Hospitals want medicines, samples, linen and meals carried between wards without tying up staff, and on isolation wards without anyone touching the carrier. They need a delivery robot: a self-driving, lockable cabinet on wheels with a touch screen. Authorised staff load it and choose a ward; it drives there, opens by itself and returns to its dock. It shares corridors and lifts with patients and beds, and is wiped with disinfectant daily. Without power, staff must still be able to push it aside and get the load out.

We build hospital cabinets in small series and sell through dealers, whose technicians must change the battery and tyres on site with hand tools. All tooling together may cost €80,000, and no assembly step may need more than two people. Factory cost should be about €8,000.

| Item | Target or limit |
|---|---|
| Yearly volume | 300 |
| Load | 50 kg, up to 15 kg of it on an upper level |
| Room | 130 litres; trays of 325 × 530 mm on two levels |
| Size | at most 650 wide, 900 long, 1,350 mm high |
| Turn on the spot | within a 1,050 mm circle |
| Empty mass | at most 120 kg |
| Speed | 1.2 m/s on the level, 0.8 m/s on 5° ramps |
| Lift sills | 15 mm |
| Stop from full speed, loaded | within 0.8 m |
| Running time | 6 h per charge |
| Moving doors' force on a person | at most 150 N |
| Large outer covers | UL 94 V-0 |
| Display | 12 inch, VESA 75 mount |
| Dock | two contacts 50 mm apart, 120 mm above the floor; they reach up to 60 mm in past the robot's rear end |
| Safety | ISO 3691-4 |

---

**What the ramp and the corridor ask**

1. **Size the drive for 170 kg.** That is the mass limit plus the payload. A 5° ramp takes 170 × 9.81 × sin 5° = 145 N, rolling at 2% takes 33 N, and gathering speed at 0.5 m/s² takes 85 N. The sum is 263 N, or 11.2 N m at each of two 170 mm wheels.

2. **Put the driven wheels at mid-length, with a castor at each corner.** The farthest corner is then 458 mm from the turning centre, a 916 mm circle. Driven wheels at the rear castors' place would save two castors, but the front corners would sweep about 1,280 mm.

**Keeping six wheels on the floor**

3. **Spring the driven wheels.** Rigid wheels between castors would hang free at the foot of a ramp. Each wheel sits on a 10 mm steel arm, 130 mm from its pivot, with 15 mm of travel up and down. A 3 mm wire spring presses it down: 2.1 N/mm × 69 mm × 225/130, plus 77 N of arm, drive and wheel, gives about 330 N. The two tyres then need a friction of 263/660 = 0.4, and the castors keep about a third of the empty robot's weight.

4. **Gear the wheel.** A motor built straight into the wheel would have to give 11.2 N m. A frameless motor of 85 × 23 mm gives 2.4 N m. With a 15-tooth sun, three fixed-axis planets and a 93-tooth ring, the wheel gets 2.4 × 6.2 × 0.9 = 13.4 N m. The winding gives 1,050 rpm on the level at 24 V and about 810 rpm at rated torque. A nearly empty pack has 7 × 3 V = 21 V; at 45 rpm per volt that leaves 915 and 675 rpm, or 1.27 and 0.93 m/s on tyres worn to 164 mm. A winding for 840 rpm would reach 1.2 m/s at 24 V on new tyres, but only 1.0 m/s then. The faster one draws 13.1 A, and 30 A in a peak, which the servo drivers' 15 A and 30 A allow. They hold the robot to 1.2 m/s, and above 1.3 m/s the safety relay stops it. The tyre's middle lies midway between the two hub bearings.

5. **Brake on the motor shaft.** A spring-applied 2 N m brake holds 2 × 6.2 / 0.085 = 146 N at each tyre, 292 N in all against 145 N on the ramp. A red knob at the rear frees both brakes by cable, so a dead robot can be pushed.

**A cabinet that carries its load and wipes clean**

6. **Let a steel frame carry everything.** Covers that also carried load would have to be thick and could not come off for service. The frame is welded from 25 × 25 × 2 mm tube and stands on four 99 mm spacers over the chassis, which leaves a storey for drives, battery and electronics. If the whole 490 N stood at the middle of one 459 mm cross rail, the stress at its nut hole would be about 55 MPa (56 N m / 1,020 mm³), against 235 MPa yield.

7. **Line it with 0.8 mm stainless 304.** Floor, back and the start of the roof are one sheet with 8 mm inside corners that a cloth can reach into. The liner is 420 mm wide, 584 high and about 603 deep on average, with one shelf.

**Doors that open into a corridor**

8. **Two leaves, not one.** One leaf would swing some 450 mm into the corridor; each of two is 226 mm wide. Gooseneck hinges carry the leaves out round the edge of the opening, so no hinge shows in front. Aluminium blocks run from the hinges to a 50 × 25 mm box stile. Its closed section resists twist, so one bolt at the head also holds the foot shut.

9. **Drive each leaf through a crank and link above the cabinet.** A 36 mm gear motor turns a 54 mm crank. It has no brake and its current is limited, so a hand can stop the leaf. Solenoid bolts lock the leaves. A key at the rear lifts both bolts without power.

**Seeing and feeling people**

10. **Put the safety lidar in a slot at shin height.** On the roof it would miss feet and low trolleys. The slot's wall ends its view 130 mm ahead of the axle, so contact strips cover the flanks from there back and round the rear corners. Rubber contact edges cover front and rear. A safety relay removes motor torque and sets the brakes.

11. **Run on 24 V.** The 40 Ah pack holds 960 Wh; at an assumed average of 115 W that is 8.3 h. A 30 Ah pack would give 6.3 h when new, and ageing would use up that margin of 4%. Four cable trunks rise behind the liner, with loops at the arms. No cable shows outside.

**Covers for a small tooling budget**

12. **Vacuum-form the large covers from 3 mm V-0 ABS.** There are twelve formed shapes. Injection moulds for them would take far more than €80,000; forming needs one-sided tools, and a router trims the openings. Moulds are kept for the sensor band, screen bezel, two grips and a clip used eight times.

**Making**
- Chassis, arms, frame and neck: laser-cut sheet and sawn tube, welded and coated. Bores that must line up are reamed after bending or welding.
- Drive housings, hubs and rims: turned 6061. The motor housing's seats for stator and bearing are cut in one chucking.
- Gears: 42CrMo4, cut and hardened.
- Brackets and odd blocks: laser-cut, or printed in PA12 where the shape is three-dimensional.
- Bought: motors, brakes, bearings, castors, battery, lidar, relay, computer, display and latches.

**Assembly and service**
- Build each drive, bolt it to its arm, and pin the arm to the chassis.
- Fit switchgear, battery tray and electronics tray.
- Lower the frame on. At an estimated 24 kg it takes two people.
- Slide in the liner; hang and set the doors; fit the head electronics, surround, top cover and screen.
- Lidar, front skirt, bumpers, sides, battery and rear covers go on last and come off first.
- Battery: four screws free the rear panel, two the rear skirt and four the contact plate; the pack then slides out.
- Tyre: take off the rear covers, then the side shell (two screws, four clips), and jack the robot up. Six M4 screws free the rim, and the gears stay closed. On the left, the front edge's lead must be moved aside.

**Check against the brief**
- Load: met for the frame rails; the floor hatch, and the shelf with its 15 kg, are to be tested. With the whole 50 kg rested on the door sill, the deck is estimated near 190 MPa, close to yield; to be tested, and the 2 mm deck made thicker if it stays bent.
- Room: met, about 145 litres. Both levels take the trays; on the 493 mm shelf they overhang.
- Size: met, 580 × 783 × 1,207 mm.
- Turning: met, 916 mm.
- Mass: met by estimate, about 100 kg.
- Speed: met by calculation, even with a nearly empty pack and worn tyres: 1.27 m/s on the level and 0.93 m/s on the ramp; to be tested.
- Sills: forward to be tested, since 15 mm with payload needs a friction of about 0.5. Backward missed: about 5 mm with payload at that friction, because reversing unloads the tyres. So it turns round in the lift and leaves forward, and it enters only where the lidar finds the brief's 1,050 mm circle free. Whether a shared lift stays that free once a bed comes in must be asked of the buyer.
- Stopping: about 0.6 m worked out (292 N / 150 kg gives 1.9 m/s²; 1.2² / (2 × 1.9), plus 0.2 s of delay). The brakes' full force needs a friction of about 0.6, because braking unloads the tyres; to be tested on real floors.
- Running time: 8.3 h with a new pack at the assumed average; at 80% of its capacity it still gives 768 Wh / 115 W = 6.7 h. Not met for driving without a pause once the pack has aged: 106 W of rated loads and 33 N × 1.2 m/s make 146 W before losses, or 5.3 h at 80%. Unless the buyer's routes include enough standing time, the pack must grow. Its 7 × 8 cells of 5 Ah, 21 mm thick and 70 mm long, fit the 280 × 160 × 90 mm; that they give 60 A is to be checked.
- Door force: estimated at 9 N at the leaf's edge and 95 N at its heel; to be tested.
- Without power: the knob frees the brakes and the key the bolts; the pull that opens a leaf against its gear motor is to be tested.
- V-0: the formed covers, the sensor band and the screen bezel are of V-0 ABS, but the rating depends on thickness and forming thins the sheet; the thinnest wall is still to be checked against it. The resistance of the ABS, and of the acrylic camera window, to the disinfectants is to be tested.
- Display: met, 12 inch (268 × 154 mm lit) on a 75 × 75 mm VESA pattern.
- Dock: met; the contacts lie 50 mm apart, 120 mm above the floor and 51 mm inside the rear edge.
- ISO 3691-4: to be tested. The corner strips are only 8 mm deep and cannot take up the overrun of a turn, so turning is slow and its force limited. If that force still proves too high, the strips must be deeper.
- Two-person limit: met only with a lift table, since the bumpers' screws go in from below the nearly finished robot.
- Service with hand tools: met, with a jack for the tyres.
- Factory cost and tooling: not costed; parts, twelve forming tools, the five moulds and one for the tyre need quotes before release. Formed covers, laser-cut parts and bought castors serve them.
- Known weakness: with the castors turned inward, about 50 N sideways at the grips (325 N × 149 / 943) unloads one side's castors. The robot then leans about 2.4° (15 mm of droop over 364 mm), until that side's arm meets its stop. Tipping it empty takes about 150 N (981 N × 149 / 943); to be tested, also loaded, before the chassis is released. If it tips too easily, the castors must stand farther apart.

design.py (build123d, millimetres) builds the pieces and their assembly, and ends with product, the parts list, where each made piece names the folder of its shop programs. Its other words: bodies: what moves as one, the first standing still; joins: how the copies of a body hold; joints: a tree, each at 0 in the pose drawn; stops: copies that meet at the end of a range; loops: pins that close a linkage; couples: gears, screws, belts and cables; rolls: how it runs on the floor; springs: their two ends; cables: drawn only; order: each copy with the way it comes from, and how far; show: about six seconds of the product at work; along: threaded on before the wire is fixed; bends: pressed aside as the other moves; carries: the load of its use; yearly: how many are made in a year; spec: the ratings, loads, sizes and flows of such a product; drives: what moves each axis; tools: tool points with their payload. Part 1 of 6:

FILE: design.py
"""Hospital delivery robot: a two-door cabinet on a sprung differential drive. x to the right, y to the rear, z up."""
import functools
import math

from build123d import *


# Body
HALF, FRONT, BOW, CORNER, WALL, SEAM = 267, -350, 700, 40, 3, 1
REAR = 350
BOND = 0.1  # room at a formed cover's trimmed edge
BOW_Y = FRONT + BOW
CORNER_Y = BOW_Y - math.sqrt((BOW - CORNER) ** 2 - (HALF - CORNER) ** 2)
HEM_Z, TUCK_Z, TUCK = 46, 72, 14  # the skirts lean in below TUCK_Z
LEDGE_Z, LEDGE = 124, 30  # bevel on the front skirt
SCALLOP_X, SCALLOP_Z, SCALLOP_EDGE, SCALLOP_DEEP = (109, 126, 238), (116, 89, 77), 6, 3
SLOT_Z, SLOT_END, SLOT_R, SLOT_FLOOR_T, SLOT_APEX_Y, SLOT_APEX_R = (136, 198), -130, 20, 4, -250, 60
SEAM_Z, BAND_Z, ROOF_Z = 810, 875, 996
HEAD_DRAFT, FACE_LEAN, ROOF_R, CREST_Y = 3, 7, 380, -170
SHOULDER, SHOULDER_HALF, SHOULDER_IN, SHOULDER_LEAN = 34, (221, 243), 24, 18
GRIP_Y, GRIP_Z, GRIP_OUT, GRIP_R, GRIP_WALL = (170, 295), (906, 943, 982), 274, 34, 2.5
GRIP_SCREW_Y, GRIP_SCREW_Z = (208, 257), 938
FIELD, FIELD_AT, FIELD_R, FIELD_DEEP = (250, 590), (50, 425), 40, 4  # sunk into the side shells
BACK_FIELD, BACK_FIELD_Z = (340, 370), 455
STRIP_Y, STRIP_Z, STRIP_W, STRIP_T, STRIP_R = (-97, 197), (108, 400), 8, 4, 62
BUMPER_Z, BUMPER_OUT, BUMPER_IN, BUMPER_END = (20.5, 45.5), 23, 14, -225
BUMPER_GRIP, REAR_BUMPER_HALF, REAR_BUMPER_Y, REAR_BUMPER_R = 16, 245, (340, 410), 55  # the carrier's edge lies so deep in a bumper
REAR_TONGUE_HALF = 215  # of the carrier, inside the rear bumper
EDGE, EDGE_Z, EDGE_END, EDGE_LEAD, CORNER_EDGE_X = (15, 8), 88, 2, 8, 205  # contact strips on the flanks and round the rear corners
SONAR_X, SONAR_Z, SONAR_HOLE = (181, 203), 216, 17
REAR_SONAR_X, REAR_SENSOR_Z, CORNER_SONAR_Z, CORNER_SONAR_TURN = 150, 240, 165, 63
LIDAR_Y, LIDAR_BASE, LIDAR_HOLES = -298, 60, 36
LIDAR_PORTS = (-12, 12)  # Ethernet; supply and safety outputs

# Sensor band
BAND_ARC_Y, BAND_ARC_R, BAND_LAND, BAND_OPENING, BAND_T = -256, 1050, 14, 222, 2.5
BAND_RELIEF = 243, 940, 28  # x, z, radius
SENSOR_Z, WINDOW, WINDOW_T, WINDOW_LAP = 926, (220, 38), 2, 6
LENS_X, LENS_D, PROJECTOR_X, PROJECTOR_D = (-92, 0), 22, 92, 10  # the depth camera's glasses in the long window
MODULE_X, MODULE = 177, (54, 41)
SENSOR_PLATE_Y, SENSOR_PLATE, SENSOR_PLATE_T = -297, (124, 206, 46), 3  # from, to, height
BAND_BOSSES = [(x, SENSOR_Z + z) for x in (-132, 132) for z in (-15, 15)]
CAMERA_FOOT, CAMERA_SCREWS = (40, 46), [(x, -264) for x in (-11, 11)]
SENSOR_SCREWS = {"reader": (-MODULE_X, 18), "camera": (0, 50), "scanner": (MODULE_X, 18)}  # middle, half the spacing

# Screen
SCREEN, SCREEN_R, SCREEN_LEAN, SCREEN_AT, LIT, LIT_UP = (398, 230), 32, 33, (0, -110, 1111), (268, 154), 10
BEZEL_T, BEZEL_DEEP, SCREEN_DEEP, SCREEN_WALL = 2.5, 9, 34, 2.5
SCREEN_RIM, SCREEN_LIP = 3, 2.5  # the rear shell stands so far out round the bezel, and so far up its side
GASKET_T, GASKET_ROOM = 2, 1.4
SCREEN_BOSSES = [(x, y) for x in (-160, 160) for y in (-60, 60)]
VESA = 75  # VESA MIS-D 75, M4
NECK_Y, NECK_TUBE, NECK_LEAN, NECK_WAY, NECK_FOOT, NECK_HEAD = 12, 40, 45, 26, (116, 90, 4), (100, 100, 3)
NECK_HOLES = [(x, y) for x in (-45, 45) for y in (-25, 25)]
BRIDGE_HALF, BRIDGE_WIDE, BRIDGE_FOOT, BRIDGE_T, BRIDGE_TONGUE = 85, 80, 32, 3, 56

# Doors
DOOR_HALF, DOOR_FOOT, DOOR_TOP, DOOR_CORNER, DOOR_SINK, DOOR_GAP, DOOR_SEAM = 227, 239, 848, 14, 2, 4, 2
FRAME_SINK, LINTEL_GAP = 4.5, 7  # the surround's edge turns in, out of the way of the swinging leaves' heels
FOOT_R, FOOT_SWEEP, RISE_R, RISE_SWEEP = 2000, 3.5, 200, 26
NOTCH_HALF, NOTCH_DEEP, BEVEL_SIDE, BEVEL_FOOT = 108, 9, 10, 19
POCKET_X, POCKET_L, POCKET_DEEP, POCKET_WALL = 60, 116, 7, 2.5  # closes the finger notch
DOOR_IN = DOOR_SINK + WALL  # the skin's inner face
DOOR_SWING, PIVOT, HINGE_Z = 110, (244, -293), (320, 715)
GOOSE_R, GOOSE_ARM, GOOSE_T, HINGE_T, HINGE_DROP = (23, 31), 63, 8, 4, (20, 37)
GOOSE_WIDE, HINGE_SLOT, DOOR_STOP, DOOR_STOP_R = 8.6, 8, 112, 19  # a screw's head stops each gooseneck's arm at DOOR_STOP degrees
EYE_R, DOOR_STOP_HEAD, LEAF_X, LEAF_DEEP = 5.4, 7, 156, 18
BLOCK_X, BLOCK_DEEP, BLOCK_T, BLOCK_SCREW_X = (9, 201), 20, 15, (167, 191)
STILE, STILE_X, STILE_Z, JAW, JAW_ROOM = (50, 25), 44, (262, 800), 8, 0.3  # a box section down the meeting edge, in a jaw of each hinge block
PANEL, PANEL_X, PANEL_Z, PANEL_T, PANEL_RISE = (130, 330), 138, 532, 2, 14  # inner panel, between the hinge blocks
HEAD_RAIL_X, HEAD_RAIL_Z, HEAD_RAIL_T, HEAD_RAIL_DEEP = (12, 200), 821, 12, 30
LINK_PIN, CRANK_AT, CRANK, LINK, CRANK_T, LINK_T, SHOULDER_L = (185, -301), (123, -268), 54, 120, 8, 5, 6
LATCH_AT, LATCH_STROKE, LATCH_SCREW_Y, LATCH_EAR, LATCH_HOLE = (38, -323), 10, (22, 34), 4, 12
SLEEVE_D, SLEEVE_BORE, SLEEVE_GAP = 16, 9, 2  # shrouds each bolt, down to so far above the strike plate
STRIKE_HALF, STRIKE_T, STRIKE_SCREW_X, STRIKE_RAMP, STRIKE_BITE = 35, 2, (-16, 16), 30, 8  # about the bolt, which bites so deep
SHUT_AT, SHUT_GAP = (66, -320), 1.5  # the switch that senses the strike plate, set with a feeler gauge: on stainless it is sure to 2.2

# Chassis
PLATE_Z, PLATE_T, PLATE_INSET, FLANGE_TOP = 96, 4, 9, 130
PLATE_TOP = PLATE_Z + PLATE_T
SPINE, SPINE_WALL, SPINE_X, SPINE_Y = (30, 60), 3, 45, (-322, 330)
CROSS, CROSS_HALF, CROSS_Y = 32, 250, (-150, 141)
SKIRT_SCREW_Z, SIDE_SCREW_Y, REAR_SCREW_X = 118, (-205, 255), (-110, 110)
CASTOR_AT = [(x, y) for y in (-228, 262) for x in (175, -175)]
CASTOR_D, CASTOR_TRAIL, CASTOR_HOLES, CASTOR_SWING = 75, 26, 46, 140
CASTOR_HOOD_LEAN = 25  # of its lower edge: the nose passes over a step, and the wheels meet it
CARRIER_Z, CARRIER_T, NUT_BAR_HOLES = 30, 6, (14, 44)  # the holes, from each spine's mouths
CARRIER_SCREWS, REAR_CARRIER_SCREWS = ([(x, end + way * far) for x in (-SPINE_X, SPINE_X) for far in NUT_BAR_HOLES] for end, way in zip(SPINE_Y, (1, -1)))
STAY_AT, NUT_BAR = [(232, -286), (232, 322)], (20, 54, 6)
SKIRT_BLOCK_X, SKIRT_BLOCK_IN = (-84, 84), 25
WALL_PILOT, WALL_SCREWS = 3.3, [(x, CROSS_Y[0]) for x in (-160, 160)]
TUBE_WALL, TUBE_INNER_R = 2, 1

# Suspension
AXLE_Z, ARM_X, ARM_T, ARM_PIVOT, WHEEL_TRAVEL = 85, 172, 10, (-130, 70), 15
ARM_SWING = round(math.degrees(WHEEL_TRAVEL / -ARM_PIVOT[0]), 1)
BOSS_D, BOSS_L, FORK_T = 24, 48, 4
FORK_PLAY = 0.8  # end play of the arm in the bent fork, and of the pin across it
SPRING_Y, SPRING_D, SPRING_WIRE, SPRING_COILS, SPRING_FREE = 95, 32, 3, 16, 175
SEAT_Z, SEAT_T, SEAT_POCKET, SEAT_Y, SEAT_WIDE, SEAT_JAWS = 67, 8, 2, (71, 117), 40, (85, 76)  # the arm's jaws reach so far under and over the seat
TOWER_TOP, TOWER_T, GUIDE_FLANGE, BUMP_T = 188, 6, 3, 12
SPRING_Z = (SEAT_Z + SEAT_T - SEAT_POCKET, TOWER_TOP - TOWER_T - GUIDE_FLANGE)

# Geared wheel. Its own z runs outward along the axle from the housing's flange; steps are (diameter, from, to).
# Only the bearing rings that turn are tight (k5, M7); those that stand slide (g6, H7), and a wave washer takes up the rotor's end play.
DRIVE_X, TYRE_D, TYRE_Z = 189, 170, (4, 48)
MODULE_M, SUN_TEETH, PLANET_TEETH, RING_TEETH, BACKLASH = 1, 15, 39, 93, 0.08
ORBIT = MODULE_M * (SUN_TEETH + PLANET_TEETH) / 2
HOUSING = [(104, -58, -12), (140, -12, 0), (60, 0, 12), (54, 12, 13), (49.98, 13, 39)], [(85.05, -58, -20), (82.6, -20, -12), (32.01, -12, -3), (27, -3, 39)]
END_PLATE = [(104, -64, -58), (85, -58, -56), (36, -56, -52)], [(20, -64, -62), (26.01, -62, -52)]
MOTOR_COVER = [(87, -118, -68), (104, -68, -64)], [(0, -118, -114), (79, -114, -64)]
FINS = [(83, z, z + 4) for z in range(-113, -76, 8)]
SUN_SHAFT = [(7.97, -108, -92), (10.005, -92, -52.6), (13, -52.6, -44), (20.05, -44, -13), (23, -13, -10), (20.005, -10, -1), (MODULE_M * (SUN_TEETH + 2), -1, 59)], []
SUN_NECK, SUN_Z, KEY_Z, KEY_L = [(12.2, 35, 47)], (47, 59), -72, 10
ROTOR_HUB = [(50.95, -44, -20), (55, -20, -17), (30, -17, -13)], [(20, -44, -13)]
WHEEL_HUB = [(139.9, *TYRE_Z)], [(80, 4, 12), (64.98, 12, 20.1), (61, 20.1, 32), (64.98, 32, 39), (80, 39, 46), (116.05, 46, 48)]
BEARING_SLEEVE = [(54, 20, 22), (60.4, 22, 30), (54, 30, 32)], [(50.2, 20, 32)]
WHEEL_RIM, RIM_CIRCLE = ([(148, TYRE_Z[0], 52)], [(140, *TYRE_Z), (122, TYRE_Z[1], 52)]), 131
CARRIER = [(26.96, 36, 39), (54, 39, 40), (72, 40, 47)], [(22, 36, 47)]
PLANET = [(MODULE_M * (PLANET_TEETH + 2), 0, 10)], [(11.97, 0, 10)]
PLANET_PIN = [(6.03, -6.5, 0), (7.99, 0, 11.4), (13, 11.4, 13)], []
RING_GEAR = [(116, 46, 59)], [(MODULE_M * (RING_TEETH - 2), 46, 59)]
HUB_CAP = [(121, 57, 63), (92, 63, 66)], [(116.1, 57, 59), (80, 59, 62), (0, 62, 66)]
LUG_CIRCLE, LUG_ANGLES, LUG_FLAT, MOTOR_LEAD_Z, COVER_LEAD_AT = 124, (25, 155, 205, 335), 57, -49, (-6, 32)
COVER_CIRCLE, BRAKE_CIRCLE, CARRIER_CIRCLE, CAP_CIRCLE, ENCODER_EARS, DOWEL_R, DOWEL_ANGLE = 95, 66, 41, 106, 46, 19, 30
MOTOR_SOCKET_M, MOTOR_SOCKET_OUT, COVER_LEAD_HOLE, CARRIER_SINK = 12, 12, 12, 3.5
BRAKE_Z, BRAKE_L, ENCODER_PLATE_T = -64, 32, 3
RELEASE_AT, RELEASE_OUT, RELEASE_STROKE = (8, 33), 7, 8  # the rod of the brake's hand release

# Deck, frame and liner
DECK_Z, DECK_T, TUBE, POST_X, POST_Y = 199, 2, 25, 242, (-247.5, 313.5)
DECK_REAR = REAR - WALL - 3 * DECK_T
FRAME_Z, TOP_Z, TOP_T = DECK_Z + DECK_T, 851, 3
RAIL_Z = (FRAME_Z + TUBE / 2, 777.5)
POST_FACE, SILL_Y = POST_Y[0] - TUBE / 2, -308
SPACER_D, SPACER_Y = 20, (-112, 265)
CLIP_Z, LAP, LAP_T = (490, RAIL_Z[1]), 6, 1.5  # rails that the side shells clip to; a strip laps so far behind each seam
COVER_BLOCK_Z, CLIP_Y, CLIP_L, CLIP_T, CLIP_BARB = (255, 530, 745), (-190, 215), 36, 3.5, 0.8
LINER_HALF, LINER_BACK, LINER_Z, LINER_T, LINER_R, LINER_TAB = 210, 276, (FRAME_Z + TUBE, 812), 0.8, 8, 91
LINER_IN, SILL_KNEE, SILL_END_Z, TAB_T, LIP_SQUEEZE = 11, (120, 252), 282, 1.5, 0.5  # the liner's mouth follows the bow, so far in
LINER_MID, LINER_JOINT = sum(LINER_Z) / 2, LINER_BACK - 40
HATCH, HATCH_Y, HATCH_LAND, HATCH_T, HATCH_SPACER, HATCH_GASKET_T, RIVET_HEAD = (300, 362), -4, 20, 2, 2, 3, 1  # HATCH: between its screws
HATCH_RIM, HATCH_SPACER_D = 12, 12
HATCH_Z, HATCH_RAIL_Y = LINER_Z[0] + RIVET_HEAD + HATCH_SPACER, (HATCH_Y - HATCH[1] / 2, HATCH_Y + HATCH[1] / 2)
SHELF_Z, SHELF_T, SHELF_RAIL_Y = 520, 1.5, (-230, 255)
TRUNK_AT, RISER_AT, TRUNK_HOLE = [(x, 288) for x in (-190, -160, 160, 190)], [(222, -150), (-222, -150)], 20
TIE_OUT = POST_Y[1] - TUBE / 2 - TRUNK_AT[0][1]
LEAD_TIE_AT = [(-246, y) for y in (-250, -170)]  # under the chassis plate, they keep the front bumper's lead out of the castor's swing

# Electrics
BATTERY, BATTERY_Y, BATTERY_SHEET, STRAP_Y, STRAP_SCREW_X = (280, 160, 90), 240, 1.5, 205, 157
STRAP_WIDE, STRAP_ROOM = 30, 1
MATE_Z, MATE_NOSE, MATE_SCREWS, MATE_DEEP = 147, (44, 16, 12), 62, 20  # the battery's blind-mate connector
TRAY_HALF, TRAY_T, MOUNT_X, MOUNT_H = 118, 2, 100, 20
TRAY_Z = PLATE_TOP + CROSS + 1.5 + MOUNT_H
TRAY_SLOT, TRAY_SLOT_Y = (96, 16), 6
DRIVER_AT, DRIVER_HOLES = [(48, -66), (-48, -66)], 112
CONTACTOR_AT, FUSE_AT, BRANCH_AT, CHARGE_FUSE_AT, BASE_HOLES = (0, -50), (-213, 195), (-185, 195), (-241, 195), 60
BOARD, BOARD_T, BOARD_HOLES, STANDOFF = (160, 100), 1.6, (150, 90), 10
POWER_BOARD_AT, CONTROL_BOARD_AT, PLUG_H = (0, 66), (100, 150), 9
POWER_PLUGS = {"supply": (-56, 38), "head": (-24, 38), "fan": (-5, 38), "battery": (12, 38), "dock": (34, 38), "charger": (58, 38), "relay": (64, -14),
               "left driver": (-52, -39), "left brake": (-28, -39), "precharge": (0, -39), "right brake": (26, -39), "right driver": (52, -39)}
CONTROL_PLUGS = {"supply": (-56, 38), "bus": (-24, 38), "computer": (-2, 38), "relay": (23, 38), "right light": (44, 38), "left light": (60, 38), "rear sensors": (60, 4),
                 "left sonars": (-60, -40), "left door": (-36, -40), "left latch": (-12, -40), "right latch": (12, -40), "right door": (36, -40), "right sonars": (60, -40)}
COMPUTER_AT, COMPUTER_HOLES, RELAY_AT, RELAY_HOLES, ANTENNA_AT = (-125, 170), (100, 156), (100, 250), 112, [(215, 230), (-215, 60)]
COMPUTER, RELAY, SOCKET_OUT = (125, 140, 55), (96, 45, 50), 5
RELAY_PORTS = {"coil": (-32, 26), "front edge": (-16, 14), "rear edge": (0, 40), "release": (16, 40), "brakes": (0, 26), "drivers": (16, 26), "lidar": (34, 34)}
COMPUTER_PORTS = {-1: (30, -38, -26, -14, -2), 1: (-28, -12, 0)}  # front and rear
STOP_Y, STOP_HOLE, STOP_NUT_WAY = 88, 22.5, 36  # the stop button stands on the roof, behind the neck
COVER_SCREW_X, COVER_SCREW_Y, COVER_SCREW_Z = (-150, 150), (-200, 232), 874
LOCK_AT, LOCK_DEEP = (-50, 337, 905), 34  # opens the doors without power
SPEAKER_X, SPEAKER_Z, SPEAKER_HOLES = (-100, 100), 712, 54
KNOB_AT, KNOB_D, KNOB_DEEP = (205, 176), 24, 45  # frees the brakes
FAN_AT, FAN_HOLES, SWITCH_AT, SOCKET_AT, SOCKET_HOLE = (185, 131), 50, (-205, 160), (-166, 160), 20.5
SWITCH_BODY = 44
SWITCH_BACK = REAR - WALL - SWITCH_BODY
FAN_T, FAN_GUARD_T, KEY_FLAT = 25, 3, 1
CONTACT_PLATE_HALF, CONTACT_PLATE_Z, CONTACT_PLATE_SCREWS = 130, (74, 138), [(x, 82) for x in (-115, -70, 70, 115)]
BATTERY_PADS, PAD_L = [(x, 122) for x in (-88, 88)], 25
CONTACT_X, CONTACT_Z, CONTACT_BLOCK, CONTACT_SCREW_X = (-25, 25), 120, (130, 26, 8), (-55, 55)

# Turned pieces outside the wheels
PIVOT_BOSS = [(BOSS_D, -BOSS_L / 2, BOSS_L / 2)], [(14, -BOSS_L / 2, BOSS_L / 2)]
FORK_HALF = BOSS_L / 2 + 1 + FORK_PLAY / 2
PIVOT_PIN = [(11.95, -FORK_HALF - FORK_T - 4, FORK_HALF + FORK_T), (18, FORK_HALF + FORK_T, FORK_HALF + FORK_T + 4)], []
PIVOT_GROOVE = [(11.5, -FORK_HALF - FORK_T - FORK_PLAY - 1, -FORK_HALF - FORK_T - FORK_PLAY + 0.1)]
HINGE_PIN = [(4.95, -GOOSE_T - 9.5, 0), (8, 0, 2)], []
HINGE_GROOVE = [(4, -GOOSE_T - 6.5, -GOOSE_T - 5.7)]
DECK_SPACER = [(SPACER_D, 0, DECK_Z - PLATE_TOP)], []
CONTACT, CONTACT_FLATS = ([(6, -30, -1.5), (20, -1.5, 4)], []), 17

# Door motor, from its data sheet
DOOR_MOTOR_D = 36  # gearbox diameter
DOOR_MOTOR_MOTOR = 35.8  # motor diameter
DOOR_MOTOR_GEAR = 39.5  # gearbox length, longer with each stage
DOOR_MOTOR_CAN = 57  # motor length behind it
DOOR_MOTOR_ENC = 14  # encoder's length behind the motor, without its plug; 0 without one
DOOR_MOTOR_SHAFT = 8  # shaft diameter
DOOR_MOTOR_FLAT = 7  # shaft thickness at the flat
DOOR_MOTOR_CUT = 15  # length of the flat
DOOR_MOTOR_E = 20  # shaft length from the front face
DOOR_MOTOR_BOSS = 22  # centring boss diameter
DOOR_MOTOR_BH = 2.5  # centring boss height
DOOR_MOTOR_PCD = 28  # bolt circle
DOOR_MOTOR_N = 4  # tapped holes
DOOR_MOTOR_MS = 3  # thread of the holes
DOOR_MOTOR_DEEP = 7  # depth of the holes

# Wave washer, from its data sheet
WAVE_WASHER_OD = 25.6  # outer diameter
WAVE_WASHER_ID = 21.4  # inner diameter
WAVE_WASHER_T = 0.3  # sheet thickness
WAVE_WASHER_HIGH = 1.4  # working height; it is 3.2 high when free

# Ring terminal, from its data sheet
RING_TERMINAL_HOLE = 6.4  # hole in the ring
RING_TERMINAL_B = 12  # ring's outer diameter
RING_TERMINAL_T = 0.8  # ring thickness
RING_TERMINAL_F = 11  # from the stud's axis to the sleeve
RING_TERMINAL_H = 10.5  # sleeve length
RING_TERMINAL_BARREL = 4.0  # barrel's outer diameter; its bore is BARREL - 2 T
RING_TERMINAL_BARRELL = 4.8  # barrel length
RING_TERMINAL_SLEEVE = 4.9  # sleeve diameter before crimping

# The bumper's stays, from their data sheet
STAY_M = 6  # thread, major diameter
STAY_L = 60  # length
STAY_AF = 10  # width across flats
STAY_DEPTH = 14  # thread depth from each end; half of L where it runs right through

# The door stiles' plugs, from their data sheet
STILE_PLUG_HEAD = 5  # thickness of the end that shows
STILE_PLUG_DEEP = 17  # depth in the tube
STILE_PLUG_SKIN = 1.6  # wall thickness of the sleeve

CLEAR = {3: 3.4, 4: 4.5, 5: 5.5, 6: 6.6, 8: 9}
HEAD_WAY, CLINCH_HOLE, RIVET_HOLE = {4: 8, 5: 9.5, 8: 14}, {4: 5.4, 6: 8.7}, {4: 6, 6: 9}
PITCH, SOCKET_PITCH = {3: 0.5, 4: 0.7, 5: 0.8, 6: 1, 8: 1.25}, 1  # sockets, sensors and locks have a fine thread
SIDES = (1, -1)
UP, DOWN, FORE, AFT = (0, 0, 1), (0, 0, -1), (0, -1, 0), (0, 1, 0)
BASE = (Align.CENTER, Align.CENTER, Align.MIN)
HUNG = (Align.CENTER, Align.CENTER, Align.MAX)


# ---------------------------------------------------------------- helpers
def slant(degrees):
    return math.tan(math.radians(degrees))


def polar(radius, degrees, about=(0, 0)):
    return about[0] + radius * math.cos(math.radians(degrees)), about[1] + radius * math.sin(math.radians(degrees))


def circle_of(diameter, count, start=0):
    return [polar(diameter / 2, start + 360 * k / count) for k in range(count)]


def grid(across, along, about=(0, 0)):
    return [(about[0] + i * across / 2, about[1] + j * along / 2) for i in (-1, 1) for j in (-1, 1)]


def at(point, way=UP, x=None):
    """A place whose z points that way."""
    return Location(Plane(point, x or ((0, 1, 0) if abs(way[0]) > 0.99 else Vector(1, 0, 0) - Vector(way) * way[0]), way))


def holes(d, points):
    """Round holes in the open sketch."""
    with BuildSketch() as pattern:
        with Locations(*points):
            Circle(d / 2)
    add(pattern.sketch, mode=Mode.SUBTRACT)


def tapped(d, depth):
    """A blind tapped hole down from z = 0, with the drill's run-out below the thread."""
    core, end = (d - PITCH[d]) / 2, depth + 3 * PITCH[d]
    with BuildPart() as hole:
        with BuildSketch(Plane.XZ):
            Polygon((0, 0), (0, -end - core * slant(31)), (core, -end), (core, -depth), (d / 2, -depth), (d / 2, 0), align=None)
        revolve(axis=Axis.Z)
    return hole.part


def lathe_line(steps, inside=False):
    """(r, z) along the steps, with a lead-in chamfer on each edge that stands out."""
    out, points = -1 if inside else 1, []
    for k, (d, z0, z1) in enumerate(steps):
        for z, way, other in ((z0, 1, steps[k - 1][0] if k else None), (z1, -1, steps[k + 1][0] if k + 1 < len(steps) else None)):
            rise = 1 if other is None else out * (d - other) / 2
            c = min(0.5, (z1 - z0) / 4) if d and rise > 0.7 else 0
            corner = [(d / 2 - out * c, z), (d / 2, z + way * c)][::way]
            points += corner if c else corner[:1]
    return points


def turned(steps, grooves=()):
    outer, inner = steps
    with BuildPart() as piece:
        with BuildSketch(Plane.XZ):
            Polygon(*lathe_line(outer), *(lathe_line(inner, True) if inner else [(0, outer[0][1]), (0, outer[-1][2])])[::-1], align=None)
            for d, z0, z1 in grooves:
                with Locations((d / 2, z0)):
                    Rectangle(20, z1 - z0, align=Align.MIN, mode=Mode.SUBTRACT)
        revolve(axis=Axis.Z)
    return piece.part


def bent(points, t, r=None):
    """The section of a bent strip: points run along one face, and the metal lies on their left."""
    ways = [(Vector(b) - Vector(a)).normalized() for a, b in zip(points, points[1:])]
    lefts = [Vector(-w.Y, w.X) for w in ways]
    far = [Vector(p) + (a + b) * (t / (1 + a.dot(b))) for p, a, b in zip(points, lefts[:1] + lefts, lefts + lefts[-1:])]
    corners = [(p.X, p.Y) for p in [*map(Vector, points), *far[::-1]]]
    with BuildSketch() as section:
        Polygon(*corners, align=None)
        for k in range(1, len(points) - 1):
            left = ways[k - 1].cross(ways[k]).Z > 0
            for corner, outer in ((points[k], left), (far[k], not left)):
                fillet(section.vertices().sort_by_distance(Vector(corner))[0], (r or t) + t * outer)
    return section.sketch


def flange(a, b, height, t, r=None, angle=90):
    """A flange bent up from the edge a to b of a sheet that lies on z = 0 and on the edge's left; height is from the underside."""
    r, along = r or t, Vector(b) - Vector(a)
    reach = (r + t) * slant(angle / 2)
    with BuildPart() as leg:
        with BuildSketch(Plane(Vector(a), along.cross(Vector(UP)), -along)):
            add(bent([(-1, 0), (reach, 0), (reach + height / slant(angle), height)], t, r))
        extrude(amount=-along.length)
    return leg.part


def tube(wide, high, length, wall=TUBE_WALL):
    """Box section along z, about its middle."""
    with BuildPart() as piece:
        with BuildSketch():
            RectangleRounded(wide, high, wall + TUBE_INNER_R)
            RectangleRounded(wide - 2 * wall, high - 2 * wall, TUBE_INNER_R, mode=Mode.SUBTRACT)
        extrude(amount=length / 2, both=True)
    return piece.part


def bores(d, places, depth):
    """Holes in the open part, down from each place."""
    add([place * Solid.make_cylinder(d / 2, depth, Plane.XY.offset(-depth)) for place in places], mode=Mode.SUBTRACT)


def gear(teeth, tip, root, thicker):
    """Involute outline, 20 degrees, with a tooth on +x."""
    pitch = MODULE_M * teeth / 2
    base = pitch * math.cos(math.radians(20))
    involute = lambda r: math.degrees(math.tan(a := math.acos(min(base / r, 1))) - a)
    half = lambda r: 90 / teeth + math.degrees(thicker / 2 / pitch) + involute(pitch) - involute(r)
    low = max(base, root)
    edges = []
    for k in range(teeth):
        mid = 360 * k / teeth
        for s in SIDES:
            edges.append(Edge.make_three_point_arc(*[polar(r, mid + s * half(r)) for r in (low, (low + tip) / 2, tip)]))
            if low > root:
                edges.append(Edge.make_line(polar(root, mid + s * half(low)), polar(low, mid + s * half(low))))
        edges.append(Edge.make_line(polar(tip, mid - half(tip)), polar(tip, mid + half(tip))))
        edges.append(Edge.make_line(polar(root, mid + half(low)), polar(root, mid + 360 / teeth - half(low))))
    return Face(Wire(edges))


# ---------------------------------------------------------------- outer form
def bow_y(x, inset=0):
    """Where the bowed front lies at x."""
    return BOW_Y - math.sqrt((BOW - inset) ** 2 - x * x)


def on_bow(x, z, inset=0):
    """A place on the bowed front whose z points outward."""
    return at((x, bow_y(x, inset), z), tuple(Vector(x, bow_y(x, inset) - BOW_Y, 0).normalized()))


def plan(inset=0, front=0, side=0):
    """The body's outline from above; front and side draw those walls further in."""
    half, rear = HALF - inset - side, REAR - inset - side
    with BuildSketch() as outline:
        with BuildLine():
            bow = ThreePointArc(*[(x, bow_y(x, inset) + front) for x in (-half, 0, half)])
            Polyline(bow @ 1, (half, rear), (-half, rear), bow @ 0)
        make_face()
        fillet(outline.vertices(), CORNER - inset)
    return outline.sketch


def zone(x=(-400, 400), y=(-500, 500), z=(0, 1300)):
    return Solid.make_box(x[1] - x[0], y[1] - y[0], z[1] - z[0], Plane((x[0], y[0], z[0])))


@functools.cache
def hull(inset=0):
    """The body below the top cover, tucked in at its hem."""
    with BuildPart() as body:
        knee = TUCK_Z + inset * math.tan(math.radians(TUCK / 2))
        with BuildSketch(Plane.XY.offset(knee)) as waist:
            add(plan(inset))
        extrude(amount=DOOR_TOP + 20 - knee)
        extrude(Pos(0, 0, knee) * waist.sketch_local, amount=knee - HEM_Z + 20, dir=(0, 0, -1), taper=TUCK)
    return body.part


@functools.cache
def head(inset=0):
    """The top cover's form: leaning walls under a roof that falls to the front, with round shoulders."""
    with BuildPart() as roof:
        with BuildSketch(Plane.XY.offset(ROOF_Z + 10)):
            off = inset / math.cos(math.radians(SHOULDER_LEAN))
            (front, rear), back = SHOULDER_HALF, REAR - SHOULDER_IN - off
            Polygon((-front + off, -500), (front - off, -500), (rear - off, back), (-rear + off, back), align=None)
        extrude(amount=SEAM_Z - ROOF_Z - 50, taper=-SHOULDER_LEAN)
        fillet(roof.edges().filter_by(lambda e: abs(e.tangent_at().Z) > 0.9 and e.center().Y > 0), CORNER + 4 - inset)
        with BuildSketch(Plane.YZ):
            with BuildLine():
                crest = Line((BOW_Y, ROOF_Z - inset), (CREST_Y, ROOF_Z - inset))
                slope = JernArc(crest @ 1, (-1, 0), ROOF_R - inset, 45)
                Polyline(slope @ 1, ((slope @ 1).X, 700), (BOW_Y, 700), crest @ 0)
            make_face()
        revolve(axis=Axis((0, BOW_Y, 0), (0, 0, 1)), mode=Mode.INTERSECT)
        fillet(roof.edges().filter_by(lambda e: e.center().Z > BAND_Z + 60 and (abs(e.center().X) > 200 or e.center().Y > 250)), SHOULDER - inset)
    with BuildPart() as form:
        for z in (SEAM_Z - 30, BAND_Z + 12, ROOF_Z + 5):
            front = (z - SEAM_Z) * slant(HEAD_DRAFT) + max(z - BAND_Z - 12, 0) * slant(FACE_LEAN - HEAD_DRAFT)
            with BuildSketch(Plane.XY.offset(z)):
                add(plan(inset, front, (z - SEAM_Z) * slant(HEAD_DRAFT)))
        loft(ruled=True)
        add(roof.part, mode=Mode.INTERSECT)
    return form.part


def door_outline(grow=0):
    """Both leaves together, seen from the front: x across, y up."""
    with BuildSketch() as outline:
        with BuildLine():
            foot = JernArc((0, DOOR_FOOT - grow), (1, 0), FOOT_R + grow, FOOT_SWEEP)
            rise = JernArc(foot @ 1, foot % 1, RISE_R + grow, RISE_SWEEP)
            turn = math.radians(FOOT_SWEEP + RISE_SWEEP)
            heel = JernArc(rise @ 1, rise % 1, (DOOR_HALF + grow - (rise @ 1).X) / (1 - math.sin(turn)), 90 - math.degrees(turn))
            FilletPolyline(heel @ 1, (DOOR_HALF + grow, DOOR_TOP + grow), (0, DOOR_TOP + grow), radius=DOOR_CORNER + grow)
            mirror(about=Plane.YZ)
        make_face()
    return outline.sketch


def along_y(sketch, start=FRONT - 30, end=CORNER_Y + 20):
    """A front view's outline, drawn through the front wall."""
    return Solid.extrude(Plane.XZ.offset(-start) * sketch.face(), (0, end - start, 0))


def sunk(rim, floor, depth, inset):
    """The room of a field that is sunk into the bowed front, with a bevel from rim to floor. Both are lists of point runs (x, z)."""
    def ring(runs, y):
        return Wire([Edge.make_spline([Vector(x * narrower, y(x * narrower), z) for x, z in run]) for run in runs])
    narrower = 1 - inset / BOW
    rings = [ring(rim, lambda x: FRONT - 30), ring(rim, lambda x: bow_y(x, inset - 0.2)), ring(floor, lambda x: bow_y(x, inset + depth)), ring(floor, lambda x: CORNER_Y + 40)]
    with BuildPart() as room:
        add(Solid.make_loft(rings, ruled=True))
        with Locations((0, BOW_Y, 0)):
            Cylinder(BOW - inset - depth + 0.2, 2 * ROOF_Z, mode=Mode.SUBTRACT)
    return room.part


@functools.cache
def door_frame(inset=0):
    """The hull with the doors' field sunk into it; the bevel is widest under the doors."""
    def runs(side, under):
        low = [e for e in door_outline(side).edges() if e.center().Y < DOOR_TOP / 2]
        foot = [Wire(low).position_at(k / 32) for k in range(33)]
        foot = sorted((p.X, p.Y - (under - side) * (1 - (p.X / (DOOR_HALF + side)) ** 4)) for p in foot)
        top = [(x * (DOOR_HALF + side) / 8, DOOR_TOP + 40) for x in range(8, -9, -1)]
        return [foot, [foot[-1], top[0]], top, [top[-1], foot[0]]]
    shift = inset / 3
    return hull(inset) - sunk(runs(BEVEL_SIDE + shift, BEVEL_FOOT + shift), runs(DOOR_GAP - 1 + shift, DOOR_GAP - 1 + shift), FRAME_SINK, inset)


@functools.cache
def apron(inset=0):
    """The front skirt's form: a bevel along its top, and a sunk band that steps down on both sides."""
    with BuildPart() as form:
        add(hull(inset) & zone(z=(0, LEDGE_Z - inset * math.tan(math.radians(LEDGE / 2)))))
        extrude(form.faces().sort_by(Axis.Z)[-1], amount=26, taper=LEDGE)

        def runs(g):
            (x0, x1, x2), (top, high, low) = SCALLOP_X, SCALLOP_Z
            half = [(x0 - g / 2, high - g), (x1 - g / 2, low - g), (x2 + g, low - g), (x2 + g, top + g)]
            corners = half + [(-x, z) for x, z in half[::-1]]
            return [[(a[0] + (b[0] - a[0]) * k / 8, a[1] + (b[1] - a[1]) * k / 8) for k in range(9)] for a, b in zip(corners, corners[1:] + corners[:1])]
        add(sunk(runs(inset * 0.25), runs(inset * 0.25 - SCALLOP_EDGE), SCALLOP_DEEP, inset), mode=Mode.SUBTRACT)
    return form.part


@functools.cache
def flank(inset=0):
    """The hull with the sunk field of the right side shell."""
    with BuildPart() as form:
        add(hull(inset))
        with BuildSketch(Plane.YZ.offset(HALF - inset - FIELD_DEEP)):
            with Locations(FIELD_AT):
                RectangleRounded(FIELD[0] + inset / 3, FIELD[1] + inset / 3, FIELD_R + inset / 6)
        extrude(amount=FIELD_DEEP + 1, taper=-70, mode=Mode.SUBTRACT)
    return form.part


# ---------------------------------------------------------------- covers
def band_zone(margin=0):
    """What lies above the band's lower edge and ahead of the arc that it makes on the roof."""
    with BuildPart() as ahead:
        with BuildSketch(Plane.XY.offset(BAND_Z + margin)):
            with Locations((0, BAND_ARC_Y - BAND_ARC_R)):
                Circle(BAND_ARC_R - margin)
            if margin:
                with Locations((0, FRONT)):
                    Rectangle(2 * BAND_OPENING, 300, mode=Mode.INTERSECT)
                fillet([v for v in vertices() if v.Y > FRONT], 12)
        extrude(amount=200)
    return ahead.part


def lintel_outline():
    """The notch in the top cover that the doors reach into."""
    with BuildSketch() as notch:
        with Locations((0, DOOR_TOP + DOOR_SEAM)):
            RectangleRounded(2 * (DOOR_HALF + LINTEL_GAP), 100, DOOR_CORNER + DOOR_GAP, align=(Align.CENTER, Align.MAX))
    return notch.sketch


def make_top_cover():
    with BuildPart() as cover:
        add(head() - head(WALL))
        add(zone(z=(SEAM_Z + SEAM / 2, 1300)), mode=Mode.INTERSECT)
        add(along_y(lintel_outline()), mode=Mode.SUBTRACT)
        add(band_zone(BAND_LAND), mode=Mode.SUBTRACT)
        with BuildSketch(Plane.XY.offset(ROOF_Z)):
            with Locations((0, NECK_Y)):
                Circle(NECK_WAY / 2)
                with Locations(*NECK_HOLES):
                    Circle(CLEAR[6] / 2)
            with Locations((0, STOP_Y)):
                Circle(STOP_HOLE / 2)
        extrude(amount=-2 * WALL, mode=Mode.SUBTRACT)
        with BuildSketch(head_wall(AFT, REAR)):
            with Locations((-LOCK_AT[0], LOCK_AT[2])):
                Circle(STOP_HOLE / 2)
        extrude(amount=-2 * WALL, mode=Mode.SUBTRACT)
        bores(CLEAR[4], HEAD_FIXINGS + [at((s * HALF, y, GRIP_SCREW_Z), (s, 0, 0)) for s in SIDES for y in GRIP_SCREW_Y], 4 * WALL)
    return cover.part


def head_wall(out, far):
    """A leaning wall of the top cover, which faces that way and is so far out at its rim; its y is the height along it."""
    normal = (Vector(out) + (0, 0, slant(HEAD_DRAFT))).normalized()
    along = Vector(UP).cross(Vector(out))
    return Plane(Vector(out) * far + (0, 0, SEAM_Z) - normal.cross(along) * SEAM_Z, along, normal)


HEAD_FIXINGS = [*(Location(head_wall(AFT, REAR)) * Pos(x, COVER_SCREW_Z) for x in COVER_SCREW_X),
                *(Location(head_wall((s, 0, 0), HALF)) * Pos(s * y, COVER_SCREW_Z) for s in SIDES for y in COVER_SCREW_Y)]


def surround(side):
    with BuildPart() as half:
        add(door_frame() - door_frame(WALL))
        add(zone((SEAM / 2, 400), (-500, CORNER_Y - SEAM / 2), (SLOT_Z[1], SEAM_Z - SEAM / 2)), mode=Mode.INTERSECT)
        add(along_y(door_outline(DOOR_GAP)), mode=Mode.SUBTRACT)
        bores(SONAR_HOLE, [on_bow(x, SONAR_Z) for x in SONAR_X], 2 * WALL)
        if side < 0:
            mirror(about=Plane.YZ, mode=Mode.REPLACE)
    return half.part


def make_surround_right():
    return surround(1)


def make_surround_left():
    return surround(-1)


def leaf_outline():
    """The right leaf, with its half of the finger notch."""
    with BuildSketch() as leaf:
        add(door_outline())
        with Locations((DOOR_SEAM / 2, 0)):
            Rectangle(HALF, 2 * ROOF_Z, align=(Align.MIN, Align.CENTER), mode=Mode.INTERSECT)
        Polygon((0, DOOR_TOP - NOTCH_DEEP), (NOTCH_HALF - NOTCH_DEEP, DOOR_TOP - NOTCH_DEEP), (NOTCH_HALF + 1, DOOR_TOP + 1), (0, DOOR_TOP + 1), align=None, mode=Mode.SUBTRACT)
        fillet(leaf.vertices().filter_by(lambda v: NOTCH_HALF / 2 < v.X < NOTCH_HALF + 1 and v.Y > SEAM_Z), 8)
    return leaf.sketch


def door_skin(side):
    with BuildPart() as skin:
        with BuildSketch(Plane.XY.offset(SLOT_Z[1])):
            with Locations((0, BOW_Y)):
                Circle(BOW - DOOR_SINK)
                Circle(BOW - DOOR_IN, mode=Mode.SUBTRACT)
        extrude(amount=DOOR_TOP)
        add(along_y(leaf_outline()), mode=Mode.INTERSECT)
        if side < 0:
            mirror(about=Plane.YZ, mode=Mode.REPLACE)
    return skin.part


def make_door_skin_right():
    return door_skin(1)


def make_door_skin_left():
    return door_skin(-1)


def make_front_skirt():
    with BuildPart() as skirt:
        add(apron() - apron(WALL))
        add(zone(y=(-500, CORNER_Y - SEAM / 2), z=(HEM_Z, SLOT_Z[0] - SLOT_FLOOR_T - BOND)), mode=Mode.INTERSECT)
    return skirt.part


def slot_outline():
    """The lidar slot's end, seen from the side: x to the rear, y up."""
    with BuildSketch() as slot:
        with Locations((SLOT_END, sum(SLOT_Z) / 2)):
            RectangleRounded(400, SLOT_Z[1] - SLOT_Z[0], SLOT_R, align=(Align.MAX, Align.CENTER))
    return slot.sketch


FLANK_EDGE_Y = (SLOT_END, REAR - CORNER - EDGE_END)


def side_shell(side):
    with BuildPart() as shell:
        add(flank() - flank(WALL))
        add(zone((200, 400), (CORNER_Y + SEAM / 2, REAR - CORNER - SEAM / 2), (HEM_Z, SEAM_Z - SEAM / 2)), mode=Mode.INTERSECT)
        with BuildSketch(Plane.YZ):
            add(slot_outline())
            with Locations(*[(y, SKIRT_SCREW_Z) for y in SIDE_SCREW_Y]):
                Circle(CLEAR[4] / 2)
            with Locations((STRIP_Y[1], STRIP_Z[1] - 10)):
                Circle(CLEAR[4] / 2)  # the light strip's lead
            with Locations((FLANK_EDGE_Y[1] - EDGE_LEAD, EDGE_Z)):
                Circle(CLEAR[4] / 2)  # the contact strip's lead
        extrude(amount=HALF + 1, mode=Mode.SUBTRACT)
        if side < 0:
            mirror(about=Plane.YZ, mode=Mode.REPLACE)
    return shell.part


def make_side_shell_right():
    return side_shell(1)


def make_side_shell_left():
    return side_shell(-1)


@functools.cache
def back(inset=0):
    """The hull with the sunk field of the rear panel."""
    with BuildPart() as form:
        add(hull(inset))
        with BuildSketch(Plane.XZ.offset(inset + FIELD_DEEP - REAR)):
            with Locations((0, BACK_FIELD_Z)):
                RectangleRounded(BACK_FIELD[0] + inset / 3, BACK_FIELD[1] + inset / 3, FIELD_R + inset / 6)
        extrude(amount=-FIELD_DEEP - 1, taper=-70, mode=Mode.SUBTRACT)
    return form.part


def grille(about, step):
    return [about] + [polar(step * ring, 360 * k / (6 * ring), about) for ring in (1, 2, 3) for k in range(6 * ring)]


REAR_SONARS = [(s * REAR_SONAR_X, REAR_SENSOR_Z) for s in SIDES]
CORNER_SONARS = [Location((s * (HALF - CORNER), REAR - CORNER, CORNER_SONAR_Z), (0, 0, -s * CORNER_SONAR_TURN)) * at((0, CORNER, 0), AFT) for s in SIDES]
REAR_PANEL_HOLES = {CLEAR[4]: [(x, z) for z in RAIL_Z for x in REAR_SCREW_X],
                    CLEAR[3]: [p for x in SPEAKER_X for p in grid(SPEAKER_HOLES, SPEAKER_HOLES, (x, SPEAKER_Z))],
                    4.2: [p for x in SPEAKER_X for p in grille((x, SPEAKER_Z), 8)]}
REAR_SKIRT_HOLES = {CLEAR[4]: [(x, SKIRT_SCREW_Z) for x in REAR_SCREW_X] + grid(FAN_HOLES, FAN_HOLES, FAN_AT) + [(s * (CORNER_EDGE_X + EDGE_LEAD), EDGE_Z) for s in SIDES],
                    6: grille(FAN_AT, 8.5), 10: CONTACT_PLATE_SCREWS}


def dock_window():
    with BuildSketch() as window:
        with Locations((0, CONTACT_Z)):
            RectangleRounded(CONTACT_BLOCK[0] + 2, CONTACT_BLOCK[1] + 2, 7)
    return window.sketch


def keyed_hole(d, about):
    """Its flat keeps a switch or socket from turning."""
    with BuildSketch() as hole:
        with Locations(about):
            Circle(d / 2)
            with Locations((0, d / 2 - KEY_FLAT)):
                Rectangle(d, d, align=(Align.CENTER, Align.MIN), mode=Mode.SUBTRACT)
        fillet(hole.vertices().group_by(Axis.Y)[-1], 5.2)
    return hole.sketch


def rear_windows():
    with BuildSketch() as knob:
        with Locations(KNOB_AT):
            Circle(KNOB_D / 2 + 1)
    return {"dock contacts": dock_window(), "main switch": keyed_hole(STOP_HOLE, SWITCH_AT), "charging socket": keyed_hole(SOCKET_HOLE, SOCKET_AT),
            "release knob": knob.sketch}


def rear_shell(z0, z1, pattern):
    with BuildPart() as shell:
        add(back() - back(WALL))
        add(zone(y=(REAR - CORNER + SEAM / 2, 500), z=(z0, z1)), mode=Mode.INTERSECT)
        for d, points in pattern.items():
            bores(d, [at((x, REAR, z), AFT) for x, z in points], 2 * WALL)
    return shell.part


def make_rear_panel():
    with BuildPart() as panel:
        add(rear_shell(SLOT_Z[1] + SEAM / 2, SEAM_Z - SEAM / 2, REAR_PANEL_HOLES))
        bores(SONAR_HOLE, [at((x, REAR, z), AFT) for x, z in (*REAR_SONARS, (0, REAR_SENSOR_Z))], 2 * WALL)
    return panel.part


def make_rear_skirt():
    with BuildPart() as skirt:
        add(rear_shell(HEM_Z, SLOT_Z[1] - SEAM / 2, REAR_SKIRT_HOLES))
        add([along_y(window, REAR - 10, REAR + 1) for window in rear_windows().values()], mode=Mode.SUBTRACT)
        bores(SONAR_HOLE, CORNER_SONARS, 2 * WALL)
    return skirt.part


SLOT_WALL = [(-HALF + WALL + 2, SLOT_END), (0, SLOT_APEX_Y), (HALF - WALL - 2, SLOT_END)]


def make_slot_wall():
    with BuildPart() as wall:
        with BuildSketch():
            add(bent(SLOT_WALL, WALL, SLOT_APEX_R))
        extrude(amount=SLOT_Z[1] - SLOT_Z[0])
    return wall.part


def make_slot_floor():
    """Draws out forward with the skirt: from under the wall, and past the lidar."""
    with BuildPart() as floor:
        with BuildSketch():
            add(plan((SLOT_Z[0] - SLOT_FLOOR_T - LEDGE_Z) * slant(LEDGE)))
            Polygon(*[(x, y + WALL + 1) for x, y in SLOT_WALL], (HALF, SLOT_END + WALL + 1), (HALF, REAR), (-HALF, REAR), (-HALF, SLOT_END + WALL + 1), align=None, mode=Mode.SUBTRACT)
            with Locations((0, LIDAR_Y - LIDAR_BASE / 2 - 1)):
                RectangleRounded(LIDAR_BASE + 2, 200, 7, align=(Align.CENTER, Align.MIN), mode=Mode.SUBTRACT)
        extrude(amount=SLOT_FLOOR_T)
    return floor.part


def make_slot_tongue():
    """Bonded under the wall, it fills the floor's gap behind the lidar."""
    with BuildPart() as tongue:
        with BuildSketch():
            with Locations((0, LIDAR_Y + LIDAR_BASE / 2 + 1)):
                RectangleRounded(LIDAR_BASE, 38, 2, align=(Align.CENTER, Align.MIN))
        extrude(amount=SLOT_FLOOR_T)
    return tongue.part


def make_wall_block():
    """On the cross tube, about its screw; the slot's wall is bonded to its face. The left one is its twin, turned."""
    (x0, y0), (x1, y1) = SLOT_WALL[1:]
    x, y = WALL_SCREWS[1]
    reach = ((x1 - x0) * (y - y0) - (y1 - y0) * (x - x0)) / math.dist((x0, y0), (x1, y1)) - WALL
    with BuildPart() as block:
        with BuildSketch(Plane.YZ):
            Polygon((9, 0), (9, 6), (-10, 6), (4 - reach, 45), (-reach, 45), (-reach, SLOT_FLOOR_T + 1), (3 - reach, SLOT_FLOOR_T + 1), (3 - reach, 0), align=None)
        extrude(amount=16, both=True)
        bores(CLEAR[4], [at((0, 0, 6))], 6)
    return block.part

def make_skirt_block():
    """Stands on the bumper's carrier behind the hem; its z = 0 is its foot, and -y the front."""
    foot = CARRIER_Z + CARRIER_T
    with BuildPart() as block:
        with BuildSketch(Plane.YZ):
            Polygon((8, 0), (8, 12), (-12, TUCK_Z - foot - 3), (-SKIRT_BLOCK_IN, TUCK_Z - foot - 3), (-SKIRT_BLOCK_IN, HEM_Z - foot + 2), (-8, HEM_Z - foot + 2), (-8, 0), align=None)
        extrude(amount=12, both=True)
        add(Pos(0, -FRONT - SKIRT_BLOCK_IN, -foot) * hull(WALL), mode=Mode.INTERSECT)
        bores(5, [at((0, 0, 0), DOWN)], 10)
    return block.part


def make_cover_block():
    """Bonded into the surround's corner; its origin is where its screw leaves the post."""
    centre = (HALF - CORNER - POST_X, CORNER_Y - POST_FACE)
    with BuildPart() as block:
        with BuildSketch():
            with Locations(centre):
                Circle(CORNER - WALL)
            Polygon((-7, 0), (7, 0), (25, -23), (25, -33), (4, -33), (-7, -14), align=None, mode=Mode.INTERSECT)
        extrude(amount=BLOCK_T / 2, both=True)
        with Locations(at((0, 0, 0), AFT)):
            add(tapped(4, 12), mode=Mode.SUBTRACT)
    return block.part


def make_shell_clip():
    """Bonded in a side shell; it snaps over a rail. x runs outward from the rail's middle."""
    reach, rail = HALF - WALL - POST_X, TUBE / 2
    jaw, root = rail + 0.1, reach - CLIP_T
    with BuildPart() as clip_on:
        with BuildSketch():
            Polygon((reach, 0), (reach, 20), (root, 20), (root, jaw + CLIP_T), (-rail - 3.5, jaw + CLIP_T), (-rail - 3.5, jaw + 1), (-rail, rail - CLIP_BARB), (0.7 - rail, rail - CLIP_BARB),
                    (1.5 - rail, jaw), (root, jaw), (root, 8), (rail, 8), (rail, 5.5), (root, 5.5), (root, 0), align=None)
            mirror(about=Plane.XZ)
        extrude(amount=CLIP_L / 2, taper=0.5)
        mirror(about=Plane.XY)
    return clip_on.part


def grip_form(inset=0):
    """The right grip, run on into the top cover."""
    low, peak, top = GRIP_Z
    with BuildPart() as form:
        with BuildSketch(Plane.XZ.offset(-GRIP_Y[0])) as section:
            Polygon((220, low - 3), (GRIP_OUT - 8, low), (GRIP_OUT + 1, peak), (GRIP_OUT - 16, top), (220, top + 3), align=None)
            fillet(section.vertices().filter_by(lambda v: v.X > 240 and v.Y > peak - 1), 7)
            if inset:
                offset(amount=-inset)
        extrude(amount=GRIP_Y[0] - GRIP_Y[1])
        with BuildSketch(Plane.XY.offset(low - 20)):
            with Locations((GRIP_OUT - 70, sum(GRIP_Y) / 2)):
                RectangleRounded(142 - 2 * inset, GRIP_Y[1] - GRIP_Y[0] - 1 - 2 * inset, GRIP_R - inset)
        extrude(amount=top - low + 40, mode=Mode.INTERSECT)
    return form.part


def side_grip(side):
    with BuildPart() as grip:
        with BuildSketch(Plane.YZ.offset(HALF - 12)):
            with Locations(*[(y, GRIP_SCREW_Z) for y in GRIP_SCREW_Y]):
                Circle(4.2)
                Circle(1.7, mode=Mode.SUBTRACT)
        extrude(amount=25, taper=-0.5)
        add(grip_form(GRIP_WALL / 2), mode=Mode.INTERSECT)
        add(grip_form() - grip_form(GRIP_WALL))
        add(head(), mode=Mode.SUBTRACT)
        if side < 0:
            mirror(about=Plane.YZ, mode=Mode.REPLACE)
    return grip.part


def make_side_grip_right():
    return side_grip(1)


def make_side_grip_left():
    return side_grip(-1)


# ---------------------------------------------------------------- sensor band and screen
def face_y(z):
    """The middle of the top cover's leaning face."""
    return FRONT + (z - SEAM_Z) * slant(HEAD_DRAFT) + (z - BAND_Z - 12) * slant(FACE_LEAN - HEAD_DRAFT)


def band_openings():
    """The long window and the two modules' windows; each widens to the front."""
    with BuildPart() as openings:
        with BuildSketch(Plane.XZ.offset(-face_y(SENSOR_Z) - 12)):
            with Locations((0, SENSOR_Z)):
                SlotOverall(*WINDOW)
        extrude(amount=20, taper=-8)
        with BuildSketch(Plane.XZ.offset(-SENSOR_PLATE_Y + 6)):
            with Locations((-MODULE_X, SENSOR_Z), (MODULE_X, SENSOR_Z)):
                RectangleRounded(MODULE[0] + 0.4, MODULE[1] + 0.4, 3)
        extrude(amount=32, taper=-1)
    return openings.part


def band_bosses():
    with BuildPart() as bosses:
        with BuildSketch(Plane.XZ.offset(-SENSOR_PLATE_Y)):
            with Locations(*BAND_BOSSES):
                Circle(4.2)
                Circle(1.7, mode=Mode.SUBTRACT)
        extrude(amount=45, taper=-0.5)
    return bosses.part


def band_seat():
    """What the band lies on: the top cover, with room over its two formed corners."""
    with BuildPart() as corners:
        with BuildSketch(Plane.XZ.offset(-FRONT - 30)):
            with Locations(*[(s * BAND_RELIEF[0], BAND_RELIEF[1]) for s in SIDES]):
                Circle(BAND_RELIEF[2])
        extrude(amount=-60, taper=-6)
        add(head(-0.8), mode=Mode.INTERSECT)
    return head() + corners.part


def make_sensor_band():
    with BuildPart() as band:
        add(head(-BAND_T) - (band_seat() - band_bosses()))
        add(band_zone(), mode=Mode.INTERSECT)
        add(band_openings(), mode=Mode.SUBTRACT)
    return band.part


PANE = (WINDOW[0] + 2 * WINDOW_LAP + 2, WINDOW[1] + 2 * WINDOW_LAP)
PANE_HOLES = [(x, LENS_D + BOND) for x in LENS_X] + [(PROJECTOR_X, PROJECTOR_D + BOND)]


def on_pane(x):
    """A place on the long window's face whose z points outward."""
    return Pos(0, 0, -BOW) * Rot(0, math.degrees(math.asin(x / BOW)), 0) * Pos(0, 0, BOW)


def make_camera_window():
    """Bent round the bow; its front touches z = 0."""
    with BuildPart() as pane:
        with BuildSketch(Plane.XZ):
            with Locations((0, -BOW)):
                Circle(BOW)
                Circle(BOW - WINDOW_T, mode=Mode.SUBTRACT)
        extrude(amount=PANE[1], both=True)
        with BuildSketch():
            Rectangle(*PANE)
        extrude(amount=-20, mode=Mode.INTERSECT)
        for x, d in PANE_HOLES:
            bores(d, [on_pane(x) * Pos(0, 0, 1)], WINDOW_T + 2)
    return pane.part


def make_sensor_plate():
    """Holds the scanner or, turned round, the reader; about the module's middle."""
    near, far, high = SENSOR_PLATE
    with BuildPart() as plate:
        with BuildSketch():
            with Locations(((near + far) / 2 - MODULE_X, 0)):
                RectangleRounded(far - near, high, 6)
            holes(CLEAR[4], [(x - MODULE_X, z - SENSOR_Z) for x, z in BAND_BOSSES[2:]])
            holes(CLEAR[3], [(s * SENSOR_SCREWS["scanner"][1], 0) for s in SIDES])
            holes(12, [(0, 0)])
        extrude(amount=-SENSOR_PLATE_T)
    return plate.part
